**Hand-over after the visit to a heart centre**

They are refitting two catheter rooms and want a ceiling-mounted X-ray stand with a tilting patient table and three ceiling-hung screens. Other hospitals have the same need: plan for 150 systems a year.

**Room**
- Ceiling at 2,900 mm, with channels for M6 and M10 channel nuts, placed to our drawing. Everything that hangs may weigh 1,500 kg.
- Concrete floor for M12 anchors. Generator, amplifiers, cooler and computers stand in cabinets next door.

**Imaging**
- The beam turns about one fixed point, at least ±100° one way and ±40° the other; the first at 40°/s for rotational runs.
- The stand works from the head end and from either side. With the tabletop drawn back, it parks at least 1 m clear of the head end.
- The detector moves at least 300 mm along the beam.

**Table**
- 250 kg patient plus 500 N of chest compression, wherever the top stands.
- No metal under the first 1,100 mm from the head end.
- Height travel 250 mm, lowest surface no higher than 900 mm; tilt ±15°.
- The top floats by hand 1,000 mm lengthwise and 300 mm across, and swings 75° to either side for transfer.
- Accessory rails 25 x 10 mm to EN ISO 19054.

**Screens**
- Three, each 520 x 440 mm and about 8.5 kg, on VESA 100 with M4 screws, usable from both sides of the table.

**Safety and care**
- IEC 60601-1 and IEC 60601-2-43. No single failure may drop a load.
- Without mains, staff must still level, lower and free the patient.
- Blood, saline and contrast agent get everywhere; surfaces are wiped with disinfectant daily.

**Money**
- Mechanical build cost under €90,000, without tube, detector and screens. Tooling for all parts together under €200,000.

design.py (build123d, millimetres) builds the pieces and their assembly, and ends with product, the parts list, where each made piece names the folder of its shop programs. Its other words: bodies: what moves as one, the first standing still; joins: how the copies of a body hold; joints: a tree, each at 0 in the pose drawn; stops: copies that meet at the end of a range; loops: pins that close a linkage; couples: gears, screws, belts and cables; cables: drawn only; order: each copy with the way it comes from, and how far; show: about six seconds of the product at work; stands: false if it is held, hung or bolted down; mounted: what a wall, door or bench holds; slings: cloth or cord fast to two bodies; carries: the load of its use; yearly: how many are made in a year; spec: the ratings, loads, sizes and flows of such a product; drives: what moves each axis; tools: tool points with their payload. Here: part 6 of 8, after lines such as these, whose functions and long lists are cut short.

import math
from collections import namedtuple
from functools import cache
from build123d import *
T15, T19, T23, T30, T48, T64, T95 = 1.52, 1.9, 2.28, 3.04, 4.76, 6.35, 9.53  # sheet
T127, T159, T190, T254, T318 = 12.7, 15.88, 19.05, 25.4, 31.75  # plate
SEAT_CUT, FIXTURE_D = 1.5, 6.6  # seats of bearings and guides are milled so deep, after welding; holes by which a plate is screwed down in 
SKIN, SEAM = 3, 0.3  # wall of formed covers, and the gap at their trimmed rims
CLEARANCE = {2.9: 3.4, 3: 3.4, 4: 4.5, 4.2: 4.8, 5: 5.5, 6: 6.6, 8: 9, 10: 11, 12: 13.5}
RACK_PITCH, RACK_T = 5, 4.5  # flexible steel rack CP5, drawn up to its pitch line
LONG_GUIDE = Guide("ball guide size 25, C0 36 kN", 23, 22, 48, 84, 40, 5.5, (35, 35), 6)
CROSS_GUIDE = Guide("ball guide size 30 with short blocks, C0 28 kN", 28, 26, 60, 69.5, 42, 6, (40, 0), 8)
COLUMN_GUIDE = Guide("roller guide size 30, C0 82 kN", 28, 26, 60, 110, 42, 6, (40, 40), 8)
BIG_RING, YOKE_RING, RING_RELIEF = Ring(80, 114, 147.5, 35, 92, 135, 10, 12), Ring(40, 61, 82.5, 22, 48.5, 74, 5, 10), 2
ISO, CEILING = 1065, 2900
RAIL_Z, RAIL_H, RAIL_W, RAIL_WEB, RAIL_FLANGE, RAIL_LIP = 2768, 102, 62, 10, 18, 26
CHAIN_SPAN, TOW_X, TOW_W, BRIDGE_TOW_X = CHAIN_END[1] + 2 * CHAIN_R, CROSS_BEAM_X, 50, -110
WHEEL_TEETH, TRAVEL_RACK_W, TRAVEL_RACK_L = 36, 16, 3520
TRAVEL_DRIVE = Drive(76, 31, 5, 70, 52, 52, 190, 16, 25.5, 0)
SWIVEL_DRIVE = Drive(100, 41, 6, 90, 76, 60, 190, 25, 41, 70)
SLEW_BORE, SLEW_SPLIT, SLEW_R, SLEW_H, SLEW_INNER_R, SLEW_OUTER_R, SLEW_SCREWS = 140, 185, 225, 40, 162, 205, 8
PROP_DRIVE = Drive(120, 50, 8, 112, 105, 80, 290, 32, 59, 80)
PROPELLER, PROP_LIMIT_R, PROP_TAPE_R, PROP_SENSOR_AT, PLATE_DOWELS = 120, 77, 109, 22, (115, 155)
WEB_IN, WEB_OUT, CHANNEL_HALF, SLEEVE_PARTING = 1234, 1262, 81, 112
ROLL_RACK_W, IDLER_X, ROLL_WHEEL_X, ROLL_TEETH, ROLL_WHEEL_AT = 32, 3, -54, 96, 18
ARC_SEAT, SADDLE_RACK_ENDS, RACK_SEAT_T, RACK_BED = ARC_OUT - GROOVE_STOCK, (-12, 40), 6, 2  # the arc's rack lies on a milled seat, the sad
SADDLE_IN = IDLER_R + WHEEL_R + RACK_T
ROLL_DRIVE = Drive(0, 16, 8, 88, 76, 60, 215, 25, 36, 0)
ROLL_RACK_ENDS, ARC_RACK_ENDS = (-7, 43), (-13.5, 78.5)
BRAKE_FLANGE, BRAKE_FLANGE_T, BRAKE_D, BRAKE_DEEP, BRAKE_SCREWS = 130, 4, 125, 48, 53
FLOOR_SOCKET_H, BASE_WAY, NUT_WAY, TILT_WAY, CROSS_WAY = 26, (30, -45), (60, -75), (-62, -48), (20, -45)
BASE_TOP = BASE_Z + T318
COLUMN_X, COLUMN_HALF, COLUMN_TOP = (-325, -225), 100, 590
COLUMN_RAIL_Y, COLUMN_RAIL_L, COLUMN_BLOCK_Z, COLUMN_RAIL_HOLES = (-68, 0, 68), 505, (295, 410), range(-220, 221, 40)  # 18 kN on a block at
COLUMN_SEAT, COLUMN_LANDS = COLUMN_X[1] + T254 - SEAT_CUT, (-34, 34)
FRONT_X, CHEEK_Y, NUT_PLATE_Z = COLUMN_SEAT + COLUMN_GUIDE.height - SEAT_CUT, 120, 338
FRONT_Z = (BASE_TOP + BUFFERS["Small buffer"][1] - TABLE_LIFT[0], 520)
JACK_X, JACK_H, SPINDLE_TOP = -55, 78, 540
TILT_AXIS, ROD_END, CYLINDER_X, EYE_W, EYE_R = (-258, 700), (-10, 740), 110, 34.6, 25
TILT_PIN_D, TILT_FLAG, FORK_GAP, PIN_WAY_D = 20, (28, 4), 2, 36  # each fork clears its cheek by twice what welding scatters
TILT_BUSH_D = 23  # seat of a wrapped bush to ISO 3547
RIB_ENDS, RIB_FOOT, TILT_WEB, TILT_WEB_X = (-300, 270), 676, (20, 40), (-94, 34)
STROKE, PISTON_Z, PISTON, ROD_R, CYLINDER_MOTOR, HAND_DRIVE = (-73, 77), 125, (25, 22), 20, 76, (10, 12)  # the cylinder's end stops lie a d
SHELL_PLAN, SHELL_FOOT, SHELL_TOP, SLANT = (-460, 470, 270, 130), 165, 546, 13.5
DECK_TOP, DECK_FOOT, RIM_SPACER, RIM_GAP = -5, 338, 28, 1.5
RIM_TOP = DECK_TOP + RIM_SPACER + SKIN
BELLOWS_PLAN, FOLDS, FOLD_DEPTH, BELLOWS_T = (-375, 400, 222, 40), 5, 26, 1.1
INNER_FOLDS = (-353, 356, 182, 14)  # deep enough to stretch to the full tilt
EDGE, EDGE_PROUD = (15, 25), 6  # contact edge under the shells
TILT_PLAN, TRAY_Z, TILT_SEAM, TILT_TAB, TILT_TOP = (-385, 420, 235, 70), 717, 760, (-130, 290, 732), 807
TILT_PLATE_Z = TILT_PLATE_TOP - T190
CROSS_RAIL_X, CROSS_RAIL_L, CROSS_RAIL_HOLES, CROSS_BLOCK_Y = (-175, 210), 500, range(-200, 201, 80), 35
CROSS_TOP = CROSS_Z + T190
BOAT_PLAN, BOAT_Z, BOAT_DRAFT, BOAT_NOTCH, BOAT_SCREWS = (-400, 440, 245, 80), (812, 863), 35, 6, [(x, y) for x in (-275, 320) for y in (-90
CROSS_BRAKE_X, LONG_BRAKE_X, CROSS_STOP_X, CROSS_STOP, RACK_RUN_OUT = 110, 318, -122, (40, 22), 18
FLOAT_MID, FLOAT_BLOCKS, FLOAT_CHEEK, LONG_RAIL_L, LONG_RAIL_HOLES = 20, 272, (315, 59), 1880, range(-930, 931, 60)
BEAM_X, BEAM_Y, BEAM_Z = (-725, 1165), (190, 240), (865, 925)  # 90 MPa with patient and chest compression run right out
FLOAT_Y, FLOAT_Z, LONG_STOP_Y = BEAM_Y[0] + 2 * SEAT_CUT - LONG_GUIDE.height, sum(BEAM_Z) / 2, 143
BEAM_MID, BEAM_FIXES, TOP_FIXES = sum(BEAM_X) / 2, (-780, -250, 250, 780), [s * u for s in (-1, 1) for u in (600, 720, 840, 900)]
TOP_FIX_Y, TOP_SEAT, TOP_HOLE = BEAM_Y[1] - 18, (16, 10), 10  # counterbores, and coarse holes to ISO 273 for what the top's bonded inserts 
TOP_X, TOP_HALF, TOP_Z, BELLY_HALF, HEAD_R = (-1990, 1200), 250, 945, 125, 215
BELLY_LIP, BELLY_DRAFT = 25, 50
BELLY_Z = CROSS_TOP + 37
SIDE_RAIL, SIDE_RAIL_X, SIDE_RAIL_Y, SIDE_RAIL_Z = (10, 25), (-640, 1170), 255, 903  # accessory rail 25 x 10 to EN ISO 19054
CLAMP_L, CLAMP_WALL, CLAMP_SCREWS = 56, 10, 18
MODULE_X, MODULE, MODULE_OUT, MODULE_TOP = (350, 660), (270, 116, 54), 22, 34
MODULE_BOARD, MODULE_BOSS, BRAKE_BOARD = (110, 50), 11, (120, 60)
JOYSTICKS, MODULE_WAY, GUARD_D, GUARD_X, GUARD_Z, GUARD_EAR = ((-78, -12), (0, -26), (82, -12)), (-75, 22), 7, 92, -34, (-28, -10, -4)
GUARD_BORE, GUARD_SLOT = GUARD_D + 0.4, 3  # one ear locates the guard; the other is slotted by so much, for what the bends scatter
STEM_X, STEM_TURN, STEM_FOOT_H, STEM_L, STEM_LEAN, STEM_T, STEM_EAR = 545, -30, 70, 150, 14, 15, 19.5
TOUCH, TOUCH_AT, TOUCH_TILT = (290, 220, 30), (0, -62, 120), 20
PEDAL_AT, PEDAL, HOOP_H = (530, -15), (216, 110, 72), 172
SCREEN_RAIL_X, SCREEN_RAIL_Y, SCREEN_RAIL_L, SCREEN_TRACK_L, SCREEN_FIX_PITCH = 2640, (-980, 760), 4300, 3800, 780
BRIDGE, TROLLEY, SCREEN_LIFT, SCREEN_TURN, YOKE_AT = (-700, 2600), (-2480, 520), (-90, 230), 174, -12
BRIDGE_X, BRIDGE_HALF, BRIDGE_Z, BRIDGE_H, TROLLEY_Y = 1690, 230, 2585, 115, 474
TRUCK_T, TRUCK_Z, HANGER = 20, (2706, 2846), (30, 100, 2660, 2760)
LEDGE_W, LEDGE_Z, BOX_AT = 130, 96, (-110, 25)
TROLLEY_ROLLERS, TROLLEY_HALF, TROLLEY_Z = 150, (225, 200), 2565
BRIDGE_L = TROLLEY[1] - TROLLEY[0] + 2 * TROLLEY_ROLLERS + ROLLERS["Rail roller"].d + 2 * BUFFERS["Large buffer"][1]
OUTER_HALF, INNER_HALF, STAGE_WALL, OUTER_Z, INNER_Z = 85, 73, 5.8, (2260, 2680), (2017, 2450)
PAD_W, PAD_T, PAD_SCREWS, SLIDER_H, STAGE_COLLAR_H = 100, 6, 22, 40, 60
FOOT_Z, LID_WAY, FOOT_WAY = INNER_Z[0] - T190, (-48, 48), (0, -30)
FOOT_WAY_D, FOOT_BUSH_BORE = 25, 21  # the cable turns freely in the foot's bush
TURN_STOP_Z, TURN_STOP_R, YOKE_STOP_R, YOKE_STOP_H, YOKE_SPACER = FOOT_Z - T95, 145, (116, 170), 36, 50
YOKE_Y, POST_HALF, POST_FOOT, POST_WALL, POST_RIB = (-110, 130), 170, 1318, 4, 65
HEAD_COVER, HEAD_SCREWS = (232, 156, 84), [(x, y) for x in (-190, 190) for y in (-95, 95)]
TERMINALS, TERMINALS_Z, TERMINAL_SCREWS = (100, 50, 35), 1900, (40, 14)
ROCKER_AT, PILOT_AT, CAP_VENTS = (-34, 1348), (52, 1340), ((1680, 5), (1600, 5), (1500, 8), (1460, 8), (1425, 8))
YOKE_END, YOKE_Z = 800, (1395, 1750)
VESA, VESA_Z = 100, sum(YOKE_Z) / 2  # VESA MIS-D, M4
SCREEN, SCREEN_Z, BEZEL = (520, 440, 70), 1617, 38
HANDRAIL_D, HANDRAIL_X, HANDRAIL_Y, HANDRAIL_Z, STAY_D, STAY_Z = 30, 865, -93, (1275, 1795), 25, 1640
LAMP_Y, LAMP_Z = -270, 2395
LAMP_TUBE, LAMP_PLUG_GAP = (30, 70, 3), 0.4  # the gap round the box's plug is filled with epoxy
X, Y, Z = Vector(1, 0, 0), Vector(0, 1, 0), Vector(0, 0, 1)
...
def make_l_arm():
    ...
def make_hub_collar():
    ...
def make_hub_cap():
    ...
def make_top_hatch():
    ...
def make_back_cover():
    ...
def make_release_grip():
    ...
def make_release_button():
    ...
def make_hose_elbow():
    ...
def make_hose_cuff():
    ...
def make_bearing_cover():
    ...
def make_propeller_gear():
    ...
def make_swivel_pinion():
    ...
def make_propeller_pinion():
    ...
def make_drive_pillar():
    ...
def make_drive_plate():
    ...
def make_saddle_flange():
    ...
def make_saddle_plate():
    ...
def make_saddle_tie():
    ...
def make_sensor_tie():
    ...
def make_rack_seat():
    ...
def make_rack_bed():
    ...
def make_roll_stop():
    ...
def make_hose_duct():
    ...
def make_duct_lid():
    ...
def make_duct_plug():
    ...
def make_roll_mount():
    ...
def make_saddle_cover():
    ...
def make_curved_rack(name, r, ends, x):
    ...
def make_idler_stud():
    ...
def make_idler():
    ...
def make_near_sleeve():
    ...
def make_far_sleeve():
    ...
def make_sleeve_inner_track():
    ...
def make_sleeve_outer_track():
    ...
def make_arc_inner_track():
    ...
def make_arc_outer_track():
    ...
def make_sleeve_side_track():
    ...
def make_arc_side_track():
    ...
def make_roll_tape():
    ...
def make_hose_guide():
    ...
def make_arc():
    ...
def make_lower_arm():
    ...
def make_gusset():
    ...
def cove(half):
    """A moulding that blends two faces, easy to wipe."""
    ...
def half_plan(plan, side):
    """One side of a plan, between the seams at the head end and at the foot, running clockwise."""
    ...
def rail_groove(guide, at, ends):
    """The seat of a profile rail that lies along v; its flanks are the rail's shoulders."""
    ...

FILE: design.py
def make_column_face():
    with BuildPart() as p:
        plate(outline(oblong(-COLUMN_HALF, COLUMN_HALF, BASE_TOP, COLUMN_TOP)), T254)
        for y in COLUMN_RAIL_Y:
            pocket(rail_groove(COLUMN_GUIDE, y, (BASE_TOP - 15, COLUMN_TOP + 15)), Plane.XY.offset(T254), SEAT_CUT)
        fixture(T254, *((y, z) for y in COLUMN_LANDS for z in (BASE_TOP + 70, COLUMN_TOP - 70)))
        screw_holes("Column face")
    return p.part


def make_column_cap():
    with BuildPart() as p:
        plate(outline(oblong(COLUMN_X[0] + 3, FRONT_X - 5, -COLUMN_HALF, COLUMN_HALF, 16)), T127)  # its overhang stops the blocks
        screw_holes("Column cap")
    return p.part


def hand_drive(plane):
    """The hexagon by which a spanner winds a drive without current."""
    extrude(plane * outline(circle_of(HAND_DRIVE[0] / math.sqrt(3), 6)), HAND_DRIVE[1], dir=plane.z_dir)


def make_jack_gearmotor():
    with BuildPart() as p:
        extrude(outline(oblong(-60, 60, -60, 60, 6)), 8)
        add(rod(50, (0, 0, 0), Z, JACK_H))
        add(rod(24, (0, 0, 45), X, 100))
        add(prism(outline(oblong(-38, 38, -38, 38, 7)), 92, 200, facing((0, 0, 45), X, Z)))
        add(rod(34, (0, 0, 45), X, 255))  # brake and encoder
        hand_drive(facing((255, 0, 45), X))
        add([rod(16.03, (0, 0, 40), Z, JACK_H), rod(30.03, (0, 0, 39.97), Z, 25.06)], mode=Mode.SUBTRACT)
        screw_holes("Jack gearmotor")
    return p.part


def make_jack_spindle():
    top = SPINDLE_TOP - BASE_TOP
    with BuildPart() as p:
        revolve(Plane.XZ * outline([(0, 40), (30, 40), (30, 65), (16, 65), (16, top - 2), (14, top), (0, top)]), Axis.Z)
    return p.part


def make_jack_nut():
    with BuildPart() as p:
        revolve(Plane.XZ * outline([(16.03, -16), (45, -16), (45, 0), (25, 0), (25, 59), (24, 60), (16.03, 60)]), Axis.Z)
        screw_holes("Jack nut")
    return p.part


def make_brake_board():
    return make_board(BRAKE_BOARD)


# ================================================================ table: lift carriage and shells
def make_front_plate():
    (low, high), half = FRONT_Z, COLUMN_RAIL_Y[-1] + COLUMN_GUIDE.block_w / 2 + 0.05
    with BuildPart() as p:
        plate(outline(oblong(-CHEEK_Y, CHEEK_Y, low, high)), T318)
        pocket(outline(oblong(-half, half, low - 15, high + 15)), facing((0, 0, 0), -Z, -X), SEAT_CUT)  # one seat for the six blocks
        fixture(T318, *((s * (CHEEK_Y - 10), z) for s in SIDES for z in (low + 30, high - 30)))
        screw_holes("Front plate")
    return p.part


def make_lift_cheek():
    (x, z), back, low = TILT_AXIS, CYLINDER_X + 45, NUT_PLATE_Z - 12
    rim = [(FRONT_X - 8, FRONT_Z[0] + 10), (-110, FRONT_Z[0] + 10, 20), (-60, low, 30), (back, low, 10), (back, 560, 20), (x + 40, z + 26, 40), (x - 26, z + 26, 25), (x - 26, z - 45, 25), (FRONT_X - 8, FRONT_Z[1], 60)]
    with BuildPart() as p:
        plate(outline(rim), T127)
        holes(drilled((CYLINDER_AT.X, CYLINDER_AT.Z, T127), -Z, PIN_WAY_D, T127 + 3))  # way for the cylinder's pin and its tools
        holes(drilled((*TILT_AXIS, T127), -Z, TILT_BUSH_D - 0.5, T127 + 3, ream=TILT_BUSH_D))  # seat of the bush, pressed in
    return p.part


def make_nut_plate():
    with BuildPart() as p:
        plate(outline(oblong(FRONT_X + T318, CYLINDER_X + 45, -CHEEK_Y, CHEEK_Y)).cut(disc(25.3, (JACK_X, 0)), disc(20, NUT_WAY)).face(), T190)
        screw_holes("Nut plate")
    return p.part


def make_clevis_lug():
    with BuildPart() as p:
        plate(outline([(-38, -LUG_H), (38, -LUG_H), (20, 24, 18), (-20, 24, 18)]), T127)
        holes(drilled((0, 0, T127), -Z, 19.5, T127 + 3, ream=20))
    return p.part


def make_tilt_cylinder():
    half, (r, long), (back, out) = EYE_W / 2 - 0.1, PISTON, STROKE
    with BuildPart() as p:
        add([rod(EYE_R, (-half, 0, 0), X, 2 * half), block(-half, half, -22, 22, 0, 40)])
        extrude(Pos(0, 0, 40) * outline(oblong(-44, 44, -CYLINDER_MOTOR - 36, 44, 14)), 46, dir=Z)  # gear case with the spindle's brake
        add([rod(42, (0, 0, 40), Z, 200), rod(30, (0, -CYLINDER_MOTOR, 40), Z, 165), rod(10, (0, -CYLINDER_MOTOR, 190), -X, 40)])  # tube, motor and its socket
        hand_drive(facing((0, -CYLINDER_MOTOR, 205), Z))
        add([rod(r + 0.03, (0, 0, PISTON_Z + back), Z, long + out - back), rod(ROD_R + 0.03, (0, 0, PISTON_Z), Z, 200), rod(10.02, (-EYE_W, 0, 0), X, 2 * EYE_W)], mode=Mode.SUBTRACT)
    return p.part


def make_tilt_rod():
    half, long = EYE_W / 2 - 0.1, CYLINDER_L - PISTON_Z
    with BuildPart() as p:
        add(rod(PISTON[0], (0, 0, PISTON_Z), Z, PISTON[1]))  # the nuts' carrier, which the end stops meet
        add([rod(ROD_R, (0, 0, PISTON_Z), Z, long - 42), rod(16, (0, 0, PISTON_Z), Z, long), rod(EYE_R, (-half, 0, CYLINDER_L), X, 2 * half)])
        add(rod(10.02, (-EYE_W, 0, CYLINDER_L), X, 2 * EYE_W), mode=Mode.SUBTRACT)
    return p.part


def slanted(plan, by=0):
    """A plan as it lies in the slant of the pedestal's top."""
    return d_plan(*(v / math.cos(math.radians(SLANT)) for v in plan[:2]), *plan[2:], by)


def make_deck():
    with BuildPart() as p:
        plate(outline(slanted((SHELL_PLAN[0], DECK_FOOT, SHELL_PLAN[2], 30), 13), oblong(-345, 235, -CHEEK_Y - T127, CHEEK_Y + T127, 10)), T64)
        screw_holes("Deck")
    return p.part


def pedestal_shell(side):
    run = shifted(half_plan(SHELL_PLAN, side), -T23)
    run = [(u, v if v else side * 0.4, r) for u, v, r in run]
    top = Plane(TABLE.inverse() * DECK)
    with BuildPart() as p:
        folded(run, T23, SHELL_FOOT, SHELL_TOP + 120)
        noted("mitred", plane=top)
        split(bisect_by=top, keep=Keep.BOTTOM)
        break_rims(T23)
        if side > 0:
            holes(drilled(PEDAL_PORT.position, -PEDAL_PORT.z_axis.direction, 25, 6))
    return p.part


def make_near_shell():
    return pedestal_shell(-1)


def make_far_shell():
    return pedestal_shell(1)


def make_contact_edge():
    run = [(u, v or 0.4, r) for u, v, r in shifted(half_plan(SHELL_PLAN, 1), -T23 - EDGE[0])]
    with BuildPart() as p:
        extrude(band(run, EDGE[0]), EDGE[1] / 2, both=True)
    return p.part


def make_shell_bracket():
    with BuildPart() as p:
        bar(profile([(0, 0), (40, 0), (40, 3), (3, 3), (3, 20), (0, 20)]), -BRACKET_L / 2, BRACKET_L / 2, facing((0, 0, 0), -X, Y))
        screw_holes("Shell bracket")
    return p.part


def make_shell_rim():
    with BuildPart() as p:
        formed(tub(slanted(SHELL_PLAN), RIM_TOP - RIM_GAP, 45, 9))
        window(outline(slanted(BELLOWS_PLAN, FOLD_DEPTH - 8)), Plane.XY.offset(RIM_TOP - RIM_GAP), SKIN)
        screw_holes("Shell rim")
    return p.part


def make_bellows():
    """Its folds fan out from the line in which the shell's rim and the tilt tray would meet."""
    low = Plane(TABLE.inverse() * DECK).offset(RIM_TOP)
    top = TILT_PLATE_Z - TRAY_POST - SKIN
    hinge = Vector(low.origin.X - (top - low.origin.Z) / math.tan(math.radians(SLANT)), 0, top)
    planes = [Plane(Pos(hinge) * Rot(0, SLANT * (1 - k / (2 * FOLDS)), 0)) for k in range(2 * FOLDS + 1)]

    def section(k, lift, by):
        stretch = 1 / planes[k].x_dir.X
        plan = INNER_FOLDS if k % 2 else BELLOWS_PLAN
        head, foot = ((x - hinge.X) * stretch for x in plan[:2])
        return planes[k].offset(lift) * path(d_plan(head, foot, *plan[2:], by), True)

    t, last = BELLOWS_T, 2 * FOLDS
    outer = [section(k, lift, 0) for k in range(last + 1) for lift in ((0, 2.8 * t) if k == 0 else (-2.8 * t, 0) if k == last else (0,) if k % 2 else (-t, t))]
    inner = [section(k, lift, t) for k in range(last + 1) for lift in ((1.3 * t,) if k == 0 else (-1.3 * t,) if k == last else (-t, t) if k % 2 else (0,))]
    with BuildPart() as p:
        add(Solid.make_loft(outer, True))
        add(Solid.make_loft(inner, True), mode=Mode.SUBTRACT)
        window(outline(d_plan(*BELLOWS_PLAN, FOLD_DEPTH - 4)), Plane.XY.offset(top), 2 * t)
        window(outline(slanted(BELLOWS_PLAN, FOLD_DEPTH - 4)), Plane(low.origin - low.x_dir * low.origin.X / low.x_dir.X, low.x_dir, -low.z_dir), 2 * t)
    return p.part

# ================================================================ table: tilt frame and the two floats
def make_tilt_plate():
    with BuildPart() as p:
        plate(outline(d_plan(*TILT_PLAN, 13)).cut(disc(BRAKE_D / 2 + 1, (CROSS_BRAKE_X, 0))).face(), T190)
        holes(drilled((*TILT_WAY, T190), -Z, 25, T190 + 1))
        for x in CROSS_RAIL_X:
            pocket(rail_groove(CROSS_GUIDE, x, (-CROSS_RAIL_L / 2, CROSS_RAIL_L / 2)), Plane.XY.offset(T190), SEAT_CUT)
        fixture(T190, *corners(140, 150, (20, 0)))
        screw_holes("Tilt plate")
    return p.part


def pin_bore(at, t):
    """Reamed in line with the other bores of its pin, after welding."""
    return drilled((*at, t), -Z, TILT_PIN_D - 0.5, t + 3, ream=TILT_PIN_D)


def make_tilt_rib():
    """It runs from the hinge to beyond the rear cross rail, and carries the patient's moment past the cylinder."""
    (head, foot), top = RIB_ENDS, TILT_PLATE_Z
    with BuildPart() as p:
        plate(outline([(head, top), (TILT_AXIS[0] - 20, RIB_FOOT, 22), (ROD_END[0] + 70, RIB_FOOT, 150), (foot, top - 25, 10), (foot, top)]), T159)
        holes(pin_bore(TILT_AXIS, T159), drilled((*ROD_END, T159), -Z, PIN_WAY_D, T159 + 3))  # and a way for the rod's pin and its tools
    return p.part


def make_tilt_lug():
    (x, z), r = TILT_AXIS, TILT_PIN_D
    with BuildPart() as p:
        plate(outline([(x - r, TILT_PLATE_Z), (x - r, z - r, r - 1), (x + TILT_FLAG[0] + 14, z - r, 15), (x + 70, TILT_PLATE_Z)]), T95)
        holes(pin_bore(TILT_AXIS, T95))
        screw_holes("Tilt lug")
    return p.part


def make_tilt_web():
    with BuildPart() as p:
        bar(flat_bar(*TILT_WEB[::-1]), T159 - RIB_Y, RIB_Y - T159, facing((0, 0, 0), Y, Z))
    return p.part


def make_clevis_rib():
    (x, z), top, (thick, deep) = ROD_END, TILT_PLATE_Z, TILT_WEB
    head, foot = TILT_WEB_X[0] + thick / 2, TILT_WEB_X[1] - thick / 2
    with BuildPart() as p:
        plate(outline([(head, top), (head, top - deep), (x - 16, z - EYE_R, 22), (x + 20, z - EYE_R, 20), (foot, top - deep), (foot, top)]), T127)
        holes(pin_bore(ROD_END, T127))
    return p.part


def make_tilt_bush():
    with BuildPart() as p:
        extrude(disc(TILT_BUSH_D / 2 + 0.02).cut(disc(TILT_PIN_D / 2 + 0.02)).face(), 6, both=True)
    return p.part


def make_tilt_shim():
    with BuildPart() as p:
        extrude(disc(18).cut(disc(TILT_PIN_D / 2 + 0.1)).face(), FORK_GAP / 2 - 0.03, both=True)
    return p.part


def make_tilt_pin():
    r, long, (reach, t) = TILT_PIN_D / 2 - 0.015, 42, TILT_FLAG
    with BuildPart() as p:
        revolve(Plane.XZ * outline([(0, -long), (r - 1, -long), (r, 1 - long), (r, 0), (0, 0)]), Axis.Z)
        extrude(outline(oblong(-r - 2, reach + 9, -r - 2, r + 2, 9)), t)
        screw_holes("Tilt pin")
    return p.part


def make_clevis_screw():
    shoulder, thread = EYE_W + 2 * T127, 20
    with BuildPart() as p:
        revolve(Plane.XZ * outline([(0, -thread), (7.2, -thread), (8, 0.8 - thread), (8, 0), (9.99, 0), (9.99, shoulder), (15, shoulder), (15, shoulder + 9), (14, shoulder + 10), (0, shoulder + 10)]), Axis.Z)
        with BuildSketch(Plane.XY.offset(shoulder + 10)):
            RegularPolygon(5, 6, major_radius=False)
        extrude(amount=-6, mode=Mode.SUBTRACT)
    return p.part


def tilt_cover_half(name, side):
    (x0, x1, low), high = TILT_TAB, TILT_TOP - TILT_TAB[2]
    top, under = Plane.XY.offset(high), facing((0, 0, 0), -Z, X)
    with BuildPart() as p:
        formed(tub(d_plan(*TILT_PLAN, -1), high, 2.6, 8), within=block(-450, 480, *sorted((side * SEAM, side * 300)), -1, high + 1))
        for x in CROSS_RAIL_X:
            pocket(outline(oblong(x - 16, x + 16, -CROSS_RAIL_L / 2 - 3, CROSS_RAIL_L / 2 + 3, 5)), top, SKIN + SEAT_CUT + 1)
        for ends in ((-450, x0), (x1, 480)):
            pocket(outline(oblong(*ends, -300, 300)), under, TILT_SEAM - low)
        window(outline(oblong(CROSS_STOP_X - 20, CROSS_BRAKE_X + BRAKE_FLANGE / 2 + 3, -BRAKE_FLANGE / 2 - 3, BRAKE_FLANGE / 2 + 3, 10)), top, SKIN)
        screw_holes(name)
    return p.part


def make_tilt_cover():
    return tilt_cover_half("Tilt cover", -1)


def make_far_tilt_cover():
    return tilt_cover_half("Far tilt cover", 1)


def make_tilt_tray():
    (x0, x1, low), deep = TILT_TAB, TILT_SEAM - 1 - (TILT_PLATE_Z - TRAY_POST - SKIN)
    with BuildPart() as p:
        formed(tub(d_plan(*TILT_PLAN), deep, 2.6, 11), facing((0, 0, 0), -Z, X))
        pocket(outline(oblong(x0 - 1, x1 + 1, -300, 300)), Plane.XY, TILT_SEAM - low)
        window(outline(d_plan(*BELLOWS_PLAN, FOLD_DEPTH - 4)), Plane.XY.offset(SKIN - deep), SKIN)
        screw_holes("Tilt tray")
    return p.part


def make_cross_plate():
    half, long = CROSS_GUIDE.block_w / 2 + 0.05, CROSS_BLOCK_Y + CROSS_GUIDE.block_l / 2 + 10
    with BuildPart() as p:
        plate(outline(d_plan(*BOAT_PLAN, 22)).cut(disc(BRAKE_D / 2 + 1, (LONG_BRAKE_X, 0))).face(), T190)
        for x in CROSS_RAIL_X:
            pocket(outline(oblong(x - half, x + half, -long, long, 10)), facing((0, 0, 0), -Z, X), SEAT_CUT)  # seats of the blocks
        fixture(T190, *corners(190, 115, (20, 0)))
        holes(drilled((*CROSS_WAY, T190), -Z, 25, T190 + 1))
        screw_holes("Cross plate")
    return p.part


def make_cross_stop():
    with BuildPart() as p:
        bar(flat_bar(T127, CROSS_STOP[1]), -CROSS_STOP[0] / 2, CROSS_STOP[0] / 2, Plane.YZ)
    return p.part


def make_boat_cover():
    deep = BOAT_Z[1] - BOAT_Z[0]
    under = facing((0, 0, -deep), -Z, X)
    with BuildPart() as p:
        formed(tub(d_plan(*BOAT_PLAN), deep, BOAT_DRAFT, 12), facing((0, 0, 0), -Z, X))
        for s in SIDES:
            pocket(outline(oblong(BOAT_PLAN[0], BOAT_PLAN[1] + 20, s * BEAM_Y[0], s * 300)), Plane.XY, BOAT_NOTCH)  # the rim steps down under the beams
        window(outline(oblong(CROSS_RAIL_X[0] - 36, CROSS_RAIL_X[1] + 36, -199, 199, 12)), under, SKIN + 1)
        for x in CROSS_RAIL_X:
            pocket(outline(oblong(x - 17, x + 17, -270, 270)), under, 22)  # for the rails' ends
        screw_holes("Boat cover")
    return p.part


def make_float_cheek():
    (half, high), seat = FLOAT_CHEEK, FLOAT_Z - CROSS_TOP - LONG_GUIDE.block_w / 2 - 0.03
    with BuildPart() as p:
        plate(outline([(-half, 0), (half, 0), (half, high, 4), (-half, high, 4)]), T190)
        for s in SIDES:  # the blocks stand on the shoulders of their seats
            pocket(outline(oblong(s * (FLOAT_BLOCKS - LONG_GUIDE.block_l / 2 - 10), s * (half + 30), seat, high + 30, 10)), Plane.XY.offset(T190), SEAT_CUT)
        fixture(T190, *((x, high / 2) for x in (-195, -70, 70, 195)))
        screw_holes("Float cheek")
    return p.part


def make_tabletop():
    """A thin lip all round; the belly under it is wide where the patient overhangs, and narrow between the beams."""
    (head, foot), deep, under = TOP_X, BEAM_Z[1] - BELLY_Z, facing((0, 0, BEAM_Z[1]), -Z, X)
    plan = [(head, -TOP_HALF, HEAD_R), (foot, -TOP_HALF, 8), (foot, TOP_HALF, 8), (head, TOP_HALF, HEAD_R)]
    overhang = [(BEAM_X[0] + 10, v, 60) if u > 0 else (u, v, r) for u, v, r in plan]
    with BuildPart() as p:
        extrude(Pos(0, 0, BEAM_Z[1]) * outline(plan), TOP_Z - BEAM_Z[1], dir=Z)
        fillet(p.edges().group_by(Axis.Z)[-1], 6)
        add(tapered(inset(overhang, BELLY_LIP), deep, BELLY_DRAFT, under))
        add(tapered(oblong(BEAM_X[0] - 100, foot - 10, -BELLY_HALF, BELLY_HALF), deep, BELLY_DRAFT, under))
        add([rod(t["d"] / 2, t["from"], Z, t["to"][2] - t["from"][2]) for t in threads_of("Tabletop")], mode=Mode.SUBTRACT)
    return p.part


def make_float_beam():
    (y0, y1), (z0, z1), half = BEAM_Y, BEAM_Z, BEAM_X[1] - BEAM_MID
    with BuildPart() as p:
        bar(flat_bar(y1 - y0, z1 - z0), -half, half, Plane.YZ.shift_origin((0, (y0 + y1) / 2, FLOAT_Z)))
        pocket(rail_groove(LONG_GUIDE, 0, (-half - 15, half + 15)), facing((0, y0, FLOAT_Z), -Y, Z), SEAT_CUT)
        for u in TOP_FIXES:
            pocket(disc(TOP_SEAT[0] / 2), facing((u, TOP_FIX_Y, z0), -Z), TOP_SEAT[1])
        screw_holes("Float beam")
    return p.part


def make_beam_end():
    with BuildPart() as p:
        plate(outline(oblong(LONG_STOP_Y - 16 - FLOAT_Y, TOP_HALF - FLOAT_Y, BEAM_Z[0] - FLOAT_Z, BEAM_Z[1] - FLOAT_Z - 0.5, 4)), T127)
        screw_holes("Beam end")
    return p.part


def make_accessory_rail():
    with BuildPart() as p:
        bar(flat_bar(*SIDE_RAIL), *SIDE_RAIL_X, Plane.YZ.shift_origin((0, SIDE_RAIL_Y + SIDE_RAIL[0] / 2, 0)))
        break_ends(Axis.X)
        screw_holes("Accessory rail")
    return p.part


def make_rail_post():
    long = SIDE_RAIL_Y - BEAM_Y[1]
    with BuildPart() as p:
        turned([(3.3, 0), (6.5, 0), (7, 0.5), (7, long), (3.3, long)])
    return p.part


# ================================================================ tableside controls
def make_rail_clamp():
    front, back, h = CLAMP_WALL - 0.1, CLAMP_WALL + SIDE_RAIL[0] + 0.1, SIDE_RAIL[1] / 2
    rim = [(0, -h - 10, 2), (back + 3, -h - 10, 2), (back + 3, 4 - h), (back, 4 - h), (back, -h - 0.3), (front, -h - 0.3), (front, h), (back, h), (back, h - 4), (back + 3, h - 4), (back + 3, h + 6, 2), (0, h + 6, 2)]
    with BuildPart() as p:
        bar(profile(rim), -CLAMP_L / 2, CLAMP_L / 2, Plane.YZ)
        screw_holes("Rail clamp")
    return p.part


MODULE_PLAN = oblong(-MODULE[0] / 2, MODULE[0] / 2, -MODULE[1] / 2, MODULE[1] / 2, 20)


def make_module_case():
    (long, wide, deep), down = MODULE, facing((0, 0, 0), -Z, X)
    case = tub(MODULE_PLAN, deep, 0.1, 17)
    with BuildPart() as p:
        add(down * case(0, 0))
        add(block(-CLAMP_L / 2, CLAMP_L / 2, 0, wide / 2 + MODULE_OUT, -MODULE_TOP - 12, -MODULE_TOP + 18))
        add(block(-GUARD_LEG - 8, GUARD_LEG + 8, GUARD_EAR[0], GUARD_EAR[2], GUARD_Z - 8, GUARD_Z + 8))  # ears for the guard's legs
        add([down * case(SKIN, 5), rod(GUARD_BORE / 2, (-GUARD_LEG, GUARD_EAR[1], GUARD_Z), -Y, 20)], mode=Mode.SUBTRACT)
        for bore, way in ((GUARD_BORE, -Y), (CLEARANCE[4], Y)):  # slots for the other leg and its screw
            extrude(facing((GUARD_LEG, GUARD_EAR[1], GUARD_Z), way, X) * long_hole(bore + GUARD_SLOT, bore), 20, dir=way, mode=Mode.SUBTRACT)
        add(block(-CLAMP_L / 2, CLAMP_L / 2, wide / 2 - 5, wide / 2, -MODULE_TOP - 10, -MODULE_TOP + 10))
        add([rod(7, (*at, 0), -Z, 16) for at in LID_SCREWS])
        add([rod(5, (x, y + 22, 2 - deep), Z, MODULE_BOSS - 2) for x, y in board_holes(MODULE_BOARD)])
        add([rod(8, (long / 2 - 6, 22, -13), X, 8), rod(12.5, (*MODULE_WAY, -deep), Z, 6)], mode=Mode.SUBTRACT)  # stop button or link cable; cable to the table
        screw_holes("Module case")
    return p.part


def make_module_lid():
    with BuildPart() as p:
        plate(outline(MODULE_PLAN).cut(*(disc(11, at) for at in JOYSTICKS)).face(), T30)
        screw_holes("Module lid")
    return p.part


def make_module_board():
    return make_board(MODULE_BOARD)


def panel_part(head, hole, deep, t=T30):
    """Something that snaps into a round hole in a panel with two catches; head is its half section above the panel."""
    r, barb = hole / 2 - 0.1, 0.5
    catch = [(r - 1, 0.5), (r, 0.5), (r, -t - 0.06), (r + barb, -t - 0.06), (r + barb, -t - 0.6), (r - 0.3, -t - 3), (r - 1, -t - 3)]
    with BuildPart() as p:
        revolve(Plane.XZ * outline([(0, -deep), (r - 2, -deep), (r - 2, -t), (r, 1 - t), (r, 0), *head]), Axis.Z)
        add([block(*sorted((s * (r - 2), s * (r + 1))), -3.5, 3.5, -deep, 0) for s in SIDES], mode=Mode.SUBTRACT)
        for angle in (-12, 168):
            revolve(Rot(0, 0, angle) * (Plane.XZ * outline(catch)), Axis.Z, 24)
    return p.part


def make_joystick():
    return panel_part([(15, 0), (14, 4), (5, 8), (4, 14), (11, 16, 2), (11, 30, 4), (0, 30)], 22, 16)


def make_stop_button():
    return panel_part([(11, 0), (11, 8), (15, 9), (15, 18, 5), (0, 19)], 16, 20)


def make_grip_button():
    return panel_part([(10, 0), (10, 2), (7, 2), (7, 4, 1), (0, 4)], 16, 20)


def make_guard_bar():
    x, y = GUARD_LEG, MODULE[1] / 2 + 16
    with BuildPart() as p:
        bent([(-x, GUARD_EAR[1]), (-x, -y, 34), (x, -y, 34), (x, GUARD_EAR[1])], GUARD_D)
        screw_holes("Guard bar")
    return p.part


def make_guard_hoop():
    y, low = MODULE[1] / 2 + 16 + GUARD_D, -MODULE[2] - GUARD_D / 2
    with BuildPart() as p:
        bent([(-20, low), (-y, low, 22), (-y, T30 + GUARD_D / 2, 18), (-MODULE[1] / 2 + 10, T30 + GUARD_D / 2)], GUARD_D, plane=Plane.YZ)
    return p.part


def make_pan_grip():
    with BuildPart() as p:
        extrude(Plane.XZ * outline(mirrored([(CLAMP_L / 2, -15, 6), (CLAMP_L / 2, 15, 10), (13, 40, 20), (13, 76)])), 19)
        revolve(facing((0, -10, 0), -Y, X) * outline([(0, 66), (10, 66), (27, 76, 5), (27, 96, 9), (0, 96)]), Axis((0, -10, 0), Z))
        add([rod(8, (0, -10, 72), Z, 30), rod(9, (0, -10, 86), Z, 7), rod(3, (0, -10, -15), Z, 100)], mode=Mode.SUBTRACT)
        screw_holes("Pan grip")
    return p.part


def make_cable_hook():
    with BuildPart() as p:
        folded([(-T19, 12), (-T19, -80, 5), (-40, -80, 5), (-40, -48)], T19, -9, 9, Plane.YZ)
        screw_holes("Cable hook")
    return p.part


def make_stem_foot():
    pivot = Plane(STEM_CLAMP.inverse() * STEM)
    with BuildPart() as p:
        extrude(Pos(0, 0, -15) * outline(oblong(-CLAMP_L / 2, CLAMP_L / 2, -50, 0, 5)), 45, dir=Z)
        extrude(Plane(pivot.origin + pivot.y_dir * STEM_T / 2, pivot.x_dir, -pivot.y_dir) * outline([(-14, 28 - STEM_FOOT_H), (14, 28 - STEM_FOOT_H), (14, 14, 13), (-14, 14, 13)]), STEM_EAR, dir=pivot.y_dir)
        screw_holes("Stem foot")
    return p.part


def make_stem_link():
    with BuildPart() as p:
        bar(flat_bar(35, STEM_T), -15, STEM_L + 15)
        screw_holes("Stem link")
    return p.part


def make_screen_bracket():
    back = Plane(KNUCKLE.inverse() * TOUCH_BACK)
    foot = back.from_local_coords((0, 3, -22))
    with BuildPart() as p:
        extrude(Plane(back.origin, back.x_dir, -back.y_dir) * outline(oblong(-46, 46, -46, 46, 8)), 5, dir=back.y_dir)
        neck = [(-STEM_T / 2, -16, 4), (-STEM_T / 2, 40, 30), (foot.Y + 14, foot.Z + 38), (foot.Y, foot.Z), (-STEM_T / 2 - STEM_EAR, 30, 20), (-STEM_T / 2 - STEM_EAR, -16, 4)]
        extrude(Plane.YZ * outline(neck), 16, both=True)
        screw_holes("Screen bracket")
    return p.part


def display(size, bezel, right):
    """The rim of a display's glass, in the plane of its face."""
    return oblong(bezel - size[0] / 2, size[0] / 2 - bezel - right, bezel - size[1] / 2, size[1] / 2 - bezel, 2)


def make_touch_screen():
    with BuildPart() as p:
        extrude(Plane.XZ * outline(oblong(-TOUCH[0] / 2, TOUCH[0] / 2, -TOUCH[1] / 2, TOUCH[1] / 2, 20)), TOUCH[2])
        fillet(p.edges().group_by(Axis.Y)[0] + p.edges().group_by(Axis.Y)[-1], 6)
        extrude(Plane.XZ.offset(TOUCH[2] - 3) * outline(display(TOUCH, 20, 16)), 3, mode=Mode.SUBTRACT)
        add([rod(6, (TOUCH[0] / 2 - 19, -TOUCH[2], z), -Y, 1.5) for z in (-60, -35, 0, 35, 60)])  # keys
        screw_holes("Touch screen")
    return p.part


def make_touch_glass():
    with BuildPart() as p:
        extrude(Plane.XZ.offset(TOUCH[2] - 3) * outline(display(TOUCH, 20, 16)), 2)
    return p.part


def make_foot_switch():
    x, y, high = PEDAL[0] / 2, PEDAL[1] / 2, PEDAL[2]
    with BuildPart() as p:
        extrude(Plane.YZ * outline([(y, 0), (y, high - 14, 6), (-y, high + 4, 6), (-y - 16, high + 4, 4), (-y - 16, high - 14, 4), (-y + 14, high - 22), (-y + 14, 0)][::-1]), x, both=True)
        extrude(outline(oblong(8 - x, x - 8, -y - 105, 0, 30)), 3)
        for u, half, rise in ((-64, 32, 22), (0, 25, 46), (64, 32, 22)):
            extrude(Plane.YZ.offset(u) * outline([(0, 3), (0, rise + 8), (-y - 92, rise - 6, 6), (-y - 92, 3)]), half, both=True)  # pedals
            extrude(facing((u * 0.85, -12, high - 5 + 12 * 9 / y), (0, 9, y), X) * outline(oblong(-19, 19, -22, 22, 4)), -1, mode=Mode.SUBTRACT)  # a label's pad over each
        screw_holes("Foot switch")
    return p.part


def make_pedal_hoop():
    x = PEDAL[0] / 2 + 2.5
    with BuildPart() as p:
        bent([(-x, 4), (-x, HOOP_H, 85), (x, HOOP_H, 85), (x, 4)], flat_bar(5, 25), plane=Plane.XZ)
        screw_holes("Pedal hoop")
    return p.part


# ================================================================ screen suspension: bridge and trolley
def make_screen_rail():
    return ceiling_rail("Screen rail", SCREEN_RAIL_L)


def make_screen_track():
    return rail_track(SCREEN_TRACK_L)


def make_bridge_beam():
    ledge = [(RAIL_W, LEDGE_Z - 4, 3), (LEDGE_W, LEDGE_Z - 4, 1), (LEDGE_W, LEDGE_Z, 1), (RAIL_W, LEDGE_Z, 3)]  # carries the trolley's energy chain
    rim = [(0, 0, 2), (RAIL_W, 0), *trough(), *ledge, (RAIL_W, BRIDGE_H, 2), (0, BRIDGE_H, 2)]
    with BuildPart() as p:
        bar(profile(rim, oblong(24, RAIL_W - 5, RAIL_ROOF + 8, BRIDGE_H - 5, 3)), -BRIDGE_L / 2, BRIDGE_L / 2, Plane.YZ)
        screw_holes("Bridge beam")
    return p.part


def make_bridge_track():
    return rail_track(BRIDGE_L - 10)


def make_truck():
    half, (low, high) = BRIDGE_HALF + HANGER[0], TRUCK_Z
    with BuildPart() as p:
        bar(flat_bar(TRUCK_T, high - low), -half, half, facing((0, -TRUCK_T / 2, (low + high) / 2), X, Y))
        break_ends(Axis.X)
        screw_holes("Truck")
    return p.part


def make_hanger():
    with BuildPart() as p:
        bar(flat_bar(*HANGER[:2]), *HANGER[2:])
        screw_holes("Hanger")
    return p.part


def make_bridge_end():
    with BuildPart() as p:
        plate(outline(oblong(-BRIDGE_HALF, BRIDGE_HALF, 0, BRIDGE_H, 3)).cut(disc(12.5, BOX_AT)).face(), T127)
        break_edges(T127)
        screw_holes("Bridge end")
    return p.part


def make_bridge_tow_arm():
    with BuildPart() as p:
        plate(outline(mirrored([(TOW_W - 5, 5, 6), (TOW_W - 5, BRIDGE_H), (TOW_W / 2, CEILING - BRIDGE_Z - 6, 6)])), T64)
        break_edges(T64)
        screw_holes("Bridge tow arm")
    return p.part


def make_cable_box():
    with BuildPart() as p:
        extrude(outline(oblong(-45, 45, -50, 50, 6)), 90)
        extrude(Pos(0, 0, 5) * outline(oblong(-42, 42, -47, 47, 3)), 82, dir=Z, mode=Mode.SUBTRACT)
        add([rod(14, (0, 0, 0), Z, 5), rod(14, (0, 40, 50), Y, 10), *(rod(5, (s * 25, 30, 80), Z, 10) for s in SIDES)], mode=Mode.SUBTRACT)  # ways for the cable and the key
        screw_holes("Cable box")
    return p.part


def make_lamp_post():
    with BuildPart() as p:
        bar({"type": "box", "w": LAMP_TUBE[0], "h": LAMP_TUBE[1], "wall": LAMP_TUBE[2], "r": 0}, LAMP_Z + 4, BRIDGE_TOP + 40, Plane.XY.shift_origin((-15, 0, 0)))
        break_ends(Axis.Z)
        holes(*(drilled(at - way * 27, way, 12, 4) for _, at, way in screws_at("Lamp post")))  # ways for the screws
        screw_holes("Lamp post")
    return p.part


def make_lamp_box():
    w, half, inside = LAMP_TUBE[0], LAMP_TUBE[1] / 2, LAMP_TUBE[2] + LAMP_PLUG_GAP
    with BuildPart() as p:
        add([block(-w, 0, -half, half, 0, 4), block(inside - w, -inside, inside - half, half - inside, 4, 30)])  # plug in the post
        extrude(outline(oblong(-45, 15, 35.2, 130, 4)), 75)
        add(block(-30, 0, 30, 40, 0, 4))
        add([block(-42, 12, 38.2, 127, 3, 72), rod(11, (-15, 85, 0), Z, 3), rod(4, (-15, 60, 70), Z, 6)], mode=Mode.SUBTRACT)
    return p.part


def stage(half):
    """The outline of a column stage, or of what fits it."""
    return oblong(-half, half, -half, half, half - INNER_HALF + 14)


def make_trolley_plate():
    x, y = TROLLEY_HALF
    with BuildPart() as p:
        plate(outline(oblong(-x, x, -y, y, 8), stage(OUTER_HALF + 0.1)), T127)
        break_edges(T127)
    return p.part


def make_trolley_cheek():
    half, high = TROLLEY_ROLLERS + 30, TROLLEY_ROLLER_Z - TROLLEY_TOP + 30
    with BuildPart() as p:
        plate(outline([(-half, 0), (half, 0), (half, high, 20), (-half, high, 20)]), T190)
        screw_holes("Trolley cheek")
    return p.part


# ================================================================ screen suspension: column and yoke
def fluted(half):
    """A stage's outside, with two flutes down each face."""
    side = [(-half, -half, half - INNER_HALF + 14), *((u + du, dv - half) for u in (-40, 40) for du, dv in ((-3, 0), (-1.5, 1.5), (1.5, 1.5), (3, 0)))]
    return [(q[0] * way.X - q[1] * way.Y, q[0] * way.Y + q[1] * way.X, *q[2:]) for way in AROUND for q in side]


def make_outer_stage():
    with BuildPart() as p:
        bar(profile(fluted(OUTER_HALF), stage(OUTER_HALF - STAGE_WALL)), *OUTER_Z)
        break_ends(Axis.Z)
        screw_holes("Outer stage")
    return p.part


def make_inner_stage():
    with BuildPart() as p:
        bar(profile(fluted(INNER_HALF), stage(INNER_HALF - STAGE_WALL)), *INNER_Z)
        screw_holes("Inner stage")
    return p.part


def make_stage_lid():
    with BuildPart() as p:
        plate(outline(stage(OUTER_HALF - 2)).cut(disc(12.5, LID_WAY)).face(), T127)
        screw_holes("Stage lid")
    return p.part


def make_stage_collar():
    with BuildPart() as p:
        plate(outline(stage(OUTER_HALF + 1), stage(INNER_HALF + 0.5)), T64)
    return p.part


def glide_pad(name, high):
    with BuildPart() as p:
        plate(outline(oblong(-high / 2, high / 2, -PAD_W / 2, PAD_W / 2, 3)), PAD_T)
        screw_holes(name)
    return p.part


def make_fixed_pad():
    return glide_pad("Fixed pad", STAGE_COLLAR_H)


def make_moving_pad():
    return glide_pad("Moving pad", SLIDER_H)


def make_cable_bush():
    bore, r = FOOT_BUSH_BORE / 2, FOOT_WAY_D / 2 + 0.04
    with BuildPart() as p:
        revolve(Plane.XZ * outline([(bore, -T190, 1), (r - 0.5, -T190), (r, 2 - T190), (r, 0), (r + 3, 0), (r + 3, 2), (bore, 2, 2)]), Axis.Z)
    return p.part


def make_stage_foot():
    with BuildPart() as p:
        plate(outline(stage(INNER_HALF)), T190)
        holes(drilled((*FOOT_WAY, T190), -Z, FOOT_WAY_D, T190 + 1))  # cable way
        screw_holes("Stage foot")
    return p.part


def make_screen_actuator():
    long = OUTER_Z[1] - OUTER_Z[0] + 5
    with BuildPart() as p:
        extrude(outline(oblong(-32, 32, -32, 32, 8)), 70, dir=-Z)  # worm gear
        add([rod(22, (0, 0, 0), -Z, long), rod(21, (38, -38, -30), -Z, 130), rod(12, (20, -20, -30), -Z, 40)])  # tube and motor
        add(rod(14.03, (0, 0, -20), -Z, long), mode=Mode.SUBTRACT)
        screw_holes("Screen actuator")
    return p.part


def make_actuator_rod():
    with BuildPart() as p:
        add(rod(14, (0, 0, 0), Z, 405))
        screw_holes("Actuator rod")
    return p.part


def make_yoke_plate():
    with BuildPart() as p:
        plate(outline(oblong(-210, 210, YOKE_Y[0] - 10, YOKE_Y[1] + 10, 15)).cut(disc(YOKE_RING.split + 2)).face(), T127)
        screw_holes("Yoke plate")
    return p.part


def make_turn_stop():
    """A ring with a nose; the yoke's stop lies flat against its flanks."""
    lean = math.radians(180 - SCREEN_TURN)
    flanks = [(r, r * math.tan(lean) - T127 / 2 / math.cos(lean)) for r in (YOKE_STOP_R[0] - 4, TURN_STOP_R)]
    side = [(YOKE_RING.bore + 10, 26), *flanks]
    with BuildPart() as p:
        with BuildSketch(mode=Mode.PRIVATE) as blank:
            Circle(YOKE_RING.split)
            add(outline(side + [(u, -v) for u, v in side[::-1]]))
            Circle(YOKE_RING.bore, mode=Mode.SUBTRACT)
        plate(blank.sketch.face(), T95)
        screw_holes("Turn stop")
    return p.part


def make_ring_spacer():
    with BuildPart() as p:
        plate(disc(YOKE_RING.split - 2).cut(disc(YOKE_RING.bore)).face(), T19)
        screw_holes("Ring spacer")
    return p.part


def make_yoke_stop():
    with BuildPart() as p:
        bar(flat_bar(T127, YOKE_STOP_H), -YOKE_STOP_R[1], -YOKE_STOP_R[0], Plane.YZ)
    return p.part


def make_yoke_cover():
    x, y, high = HEAD_COVER
    with BuildPart() as p:
        formed(tub(oblong(-x, x, -y, y, 24), high, 2.6, 18), within=block(-300, 300, -200, 0, -1, 100))
        window(disc(INNER_HALF + 28), Plane.XY.offset(high), SKIN)
        screw_holes("Yoke cover")
    return p.part


def make_post_cove():
    return cove(POST_HALF - 4)


def make_terminal_box():
    with BuildPart() as p:
        extrude(outline(oblong(-TERMINALS[0] / 2, TERMINALS[0] / 2, -TERMINALS[1] / 2, TERMINALS[1] / 2, 4)), TERMINALS[2])
        screw_holes("Terminal box")
    return p.part


def make_lift_rocker():
    with BuildPart() as p:
        add(panel_part([(10.5, 0), (10.5, 1), (0, 1)], 20, 20, POST_WALL))
        extrude(outline(oblong(-12, 12, -17, 17, 2)), 2)
        extrude(Plane.YZ * outline([(-13, 2), (13, 2), (13, 6), (0, 3.5, 20), (-13, 6)]), 8, both=True)
    return p.part


def make_pilot_lamp():
    return panel_part([(7, 0), (7, 1.5), (4, 1.5), (4, 4, 2), (0, 4)], 12, 20, POST_WALL)


def key_ways(name, apart, wall):
    """Holes in the back wall, in line with the screens' screws."""
    holes(*(drilled(at - way * (apart - wall), way, 10, wall + 1) for fixing, at, way in screws_at(name) if fixing.into == "Screen"))


def make_yoke_post():
    x, y = POST_HALF, (YOKE_Y[1] - YOKE_Y[0]) / 2
    ribs = [(x - u, s * POST_RIB + v, 2) for s in SIDES for u, v in ((POST_WALL, -8), (16, -8), (16, 8), (POST_WALL, 8))]
    void = mirrored([(x - POST_WALL, POST_WALL - y, 2), *ribs, (x - POST_WALL, y - POST_WALL, 2)])
    with BuildPart() as p:
        bar(profile(oblong(-x, x, -y, y, 4), void), POST_FOOT, YOKE_UNDER)
        holes(*(drilled((s * x, 0, VESA_Z), -X * s, 25, POST_WALL + 1) for s in SIDES), drilled((0, -y, VESA_Z), Y, 25, POST_WALL + 1))  # cable ways
        key_ways("Yoke post", 2 * y, POST_WALL)
        screw_holes("Yoke post")
    return p.part


def make_post_lid():
    with BuildPart() as p:
        plate(outline(oblong(-POST_HALF, POST_HALF, YOKE_Y[0] - YOKE_MID, YOKE_Y[1] - YOKE_MID, 4)), T30)
        break_edges(T30)
        screw_holes("Post lid")
    return p.part


def make_yoke_arm():
    y, z = (YOKE_Y[1] - YOKE_Y[0]) / 2, (YOKE_Z[1] - YOKE_Z[0]) / 2
    with BuildPart() as p:
        folded([(y, z - 30), (y, z, 5.3), (-y, z, 5.3), (-y, -z, 5.3), (y, -z, 5.3), (y, 30 - z)], T23, POST_HALF, YOKE_END, Plane.YZ)
        holes(drilled((SCREEN[0] + 2, -y, 0), Y, 25, T23 + 1))  # cable way
        screw_holes("Yoke arm")
    return p.part


def make_arm_back():
    with BuildPart() as p:
        plate(outline(oblong(POST_HALF + 1, YOKE_END, YOKE_Z[0] - VESA_Z + 6, YOKE_Z[1] - VESA_Z - 6, 3)), T15)
        break_edges(T15)
        screw_holes("Arm back")
    return p.part


def make_arm_cap():
    with BuildPart() as p:
        plate(outline(oblong(*YOKE_Y, *YOKE_Z, 5)).cut(disc(8, STOP_AT), *(disc(d / 2, (STOP_AT[0], z)) for z, d in CAP_VENTS)).face(), T30)
    return p.part

def make_handrail():
    (low, high), x = HANDRAIL_Z, HANDRAIL_X
    with BuildPart() as p:
        bent([(-POST_HALF, high), (-x, high, 75), (-x, low, 75), (x, low, 75), (x, high, 75), (POST_HALF, high)], HANDRAIL_D, 2, Plane.XZ)
    return p.part


def make_handrail_stay():
    with BuildPart() as p:
        bent([(HANDRAIL_X, HANDRAIL_Y + 9), (HANDRAIL_X, STOP_AT[0], 50), (YOKE_END + T30, STOP_AT[0])], STAY_D)
        pocket(disc(HANDRAIL_D / 2 + 0.02, (HANDRAIL_X, HANDRAIL_Y)), Plane.XY.offset(STAY_D / 2), STAY_D + 0.5)  # coped to the rail
    return p.part


def make_screen():
    x, z, deep = SCREEN[0] / 2, SCREEN[1] / 2, SCREEN[2] + 10
    with BuildPart() as p:
        extrude(Plane.XZ.offset(10) * outline(oblong(-x, x, -z, z, 5)), SCREEN[2])
        chamfer(p.edges().group_by(Axis.Y)[0], 2)
        extrude(Plane.XZ * outline(oblong(-75, 75, VESA_Z - SCREEN_Z - 75, VESA_Z - SCREEN_Z + 75, 10)), 10)
        extrude(Plane.XZ.offset(deep - 8) * outline(display(SCREEN, BEZEL, 0)), 8, mode=Mode.SUBTRACT)
        add([rod(5, (70 + 24 * k - x, -deep, BEZEL / 2 - z), -Y, 1.5) for k in range(5)])  # keys
        screw_holes("Screen")
    return p.part


def make_screen_glass():
    with BuildPart() as p:
        extrude(Plane.XZ.offset(SCREEN[2] + 2) * outline(display(SCREEN, BEZEL, 0)), 2)
    return p.part


def make_warning_lamp():
    return panel_part([(18, 0), (18, 34, 17), (0, 34)], 22, 24)

def copies(name, piece):
    return [place * piece for place in PLACES[name]]


if __name__ == "__main__":
    assembly = Compound(children=[
        *copies("Stand rail", make_stand_rail()),  # Stand rail
        *copies("Stand track", make_stand_track()),  # Stand track
        *copies("Rail spacer", make_rail_spacer()),  # Rail spacer
        *copies("Rail shim", make_rail_shim()),  # Rail shim
        *copies("Rail stop", make_rail_stop()),  # Rail stop
        *copies("Rail end", make_rail_end()),  # Rail end
        *copies("Travel rack", make_travel_rack()),  # Travel rack
        *copies("Travel tape", make_travel_tape()),  # Travel tape
        *copies("Chain end", make_chain_end()),  # Chain end
        *copies("Chain tray", make_chain_tray()),  # Chain tray
        *copies("Carriage plate", make_carriage_plate()),  # Carriage plate
        *copies("Cross beam", make_cross_beam()),  # Cross beam
        *copies("Side beam", make_side_beam()),  # Side beam
        *copies("Bogie plate", make_bogie_plate()),  # Bogie plate
        *copies("Travel mount", make_travel_mount()),  # Travel mount
        *copies("End buffer", make_end_buffer()),  # End buffer
        *copies("Travel gearmotor", make_gearmotor("Travel", TRAVEL_DRIVE)),  # Travel gearmotor
        *copies("Travel shaft", make_output_shaft(TRAVEL_DRIVE)),  # Travel shaft
        *copies("Travel pinion", make_pinion(WHEEL_TEETH, TRAVEL_RACK_W, TRAVEL_DRIVE.shaft)),  # Travel pinion
        *copies("Read head", make_sensor("Read head")),  # Read head
        *copies("Sensor bracket", make_sensor_bracket()),  # Sensor bracket
        *copies("Tow arm", make_tow_arm()),  # Tow arm
        *copies("Head cover", make_head_cover()),  # Head cover
        *copies("Foot cover", make_foot_cover()),  # Foot cover
        *copies("Hose wall", make_hose_wall()),  # Hose wall
        *copies("Hose cuff", make_hose_cuff()),  # Hose cuff
        *copies("Earth lug", make_earth_lug()),  # Earth lug
        *copies("Ceiling socket", make_ceiling_socket()),  # Ceiling socket
        *copies("Head tray", make_head_tray()),  # Head tray
        *copies("Near tray", make_near_tray()),  # Near tray
        *copies("Foot tray", make_foot_tray()),  # Foot tray
        *copies("Far tray", make_far_tray()),  # Far tray
        *copies("Slewing inner ring", make_slewing_ring("Slewing inner ring", True)),  # Slewing inner ring
        *copies("Slewing outer ring", make_slewing_ring("Slewing outer ring", False)),  # Slewing outer ring
        *copies("Swivel code ring", make_code_ring(SLEW_OUTER_R)),  # Swivel code ring
        *copies("L-arm", make_l_arm()),  # L-arm
        *copies("Washer", make_washer()),  # Washer
        *copies("Swivel gearmotor", make_gearmotor("Swivel", SWIVEL_DRIVE)),  # Swivel gearmotor
        *copies("Swivel shaft", make_output_shaft(SWIVEL_DRIVE)),  # Swivel shaft
        *copies("Swivel pinion", make_swivel_pinion()),  # Swivel pinion
        *copies("Grommet 25", make_grommet(25)),  # Grommet 25
        *copies("Stop post", make_stop_post()),  # Stop post
        *copies("Stop cushion", make_stop_cushion()),  # Stop cushion
        *copies("Swivel stop", make_swivel_stop()),  # Swivel stop
        *copies("Hub collar", make_hub_collar()),  # Hub collar
        *copies("Hub cap", make_hub_cap()),  # Hub cap
        *copies("Top hatch", make_top_hatch()),  # Top hatch
        *copies("Back cover", make_back_cover()),  # Back cover
        *copies("Release grip", make_release_grip()),  # Release grip
        *copies("Release button", make_release_button()),  # Release button
        *copies("Hose elbow", make_hose_elbow()),  # Hose elbow
        *copies("Big outer ring", make_ring("Big outer ring", BIG_RING, False)),  # Big outer ring
        *copies("Big inner ring", make_ring("Big inner ring", BIG_RING, True)),  # Big inner ring
        *copies("Bearing cover", make_bearing_cover()),  # Bearing cover
        *copies("Saddle flange", make_saddle_flange()),  # Saddle flange
        *copies("Propeller gear", make_propeller_gear()),  # Propeller gear
        *copies("Propeller code ring", make_code_ring(PROP_TAPE_R)),  # Propeller code ring
        *copies("Propeller stop", make_propeller_stop()),  # Propeller stop
        *copies("Stop pad", make_stop_pad()),  # Stop pad
        *copies("Drive pillar", make_drive_pillar()),  # Drive pillar
        *copies("Drive plate", make_drive_plate()),  # Drive plate
        *copies("Propeller gearmotor", make_gearmotor("Propeller", PROP_DRIVE)),  # Propeller gearmotor
        *copies("Propeller shaft", make_output_shaft(PROP_DRIVE)),  # Propeller shaft
        *copies("Propeller pinion", make_propeller_pinion()),  # Propeller pinion
        *copies("Limit switch", make_sensor("Limit switch")),  # Limit switch
        *copies("Saddle plate", make_saddle_plate()),  # Saddle plate
        *copies("Saddle tie", make_saddle_tie()),  # Saddle tie
        *copies("Sensor tie", make_sensor_tie()),  # Sensor tie
        *copies("Rack seat", make_rack_seat()),  # Rack seat
        *copies("Rack bed", make_rack_bed()),  # Rack bed
        *copies("Hose duct", make_hose_duct()),  # Hose duct
        *copies("Duct plug", make_duct_plug()),  # Duct plug
        *copies("Duct lid", make_duct_lid()),  # Duct lid
        *copies("Saddle cover", make_saddle_cover()),  # Saddle cover
        *copies("Roll gearmotor", make_gearmotor("Roll", ROLL_DRIVE)),  # Roll gearmotor
        *copies("Roll shaft", make_output_shaft(ROLL_DRIVE)),  # Roll shaft
        *copies("Roll mount", make_roll_mount()),  # Roll mount
        *copies("Roll pinion", make_pinion(ROLL_TEETH, ROLL_RACK_W, ROLL_DRIVE.shaft)),  # Roll pinion
        *copies("Saddle rack", make_curved_rack("Saddle rack", SADDLE_IN - RACK_T, SADDLE_RACK_ENDS, IDLER_X)),  # Saddle rack
        *copies("Near sleeve", make_near_sleeve()),  # Near sleeve
        *copies("Far sleeve", make_far_sleeve()),  # Far sleeve
        *copies("Sleeve inner track", make_sleeve_inner_track()),  # Sleeve inner track
        *copies("Arc inner track", make_arc_inner_track()),  # Arc inner track
        *copies("Sleeve outer track", make_sleeve_outer_track()),  # Sleeve outer track
        *copies("Sleeve side track", make_sleeve_side_track()),  # Sleeve side track
        *copies("Arc outer track", make_arc_outer_track()),  # Arc outer track
        *copies("Arc side track", make_arc_side_track()),  # Arc side track
        *copies("Roll rack", make_curved_rack("Roll rack", WEB_OUT, ROLL_RACK_ENDS, ROLL_WHEEL_X)),  # Roll rack
        *copies("Roll tape", make_roll_tape()),  # Roll tape
        *copies("Roll stop", make_roll_stop()),  # Roll stop
        *copies("Roller cap", make_roller_cap()),  # Roller cap
        *copies("Idler stud", make_idler_stud()),  # Idler stud
        *copies("Idler", make_idler()),  # Idler
        *copies("Hose guide", make_hose_guide()),  # Hose guide
        *copies("Arc", make_arc()),  # Arc
        *copies("Lower arm", make_lower_arm()),  # Lower arm
        *copies("Gusset", make_gusset()),  # Gusset
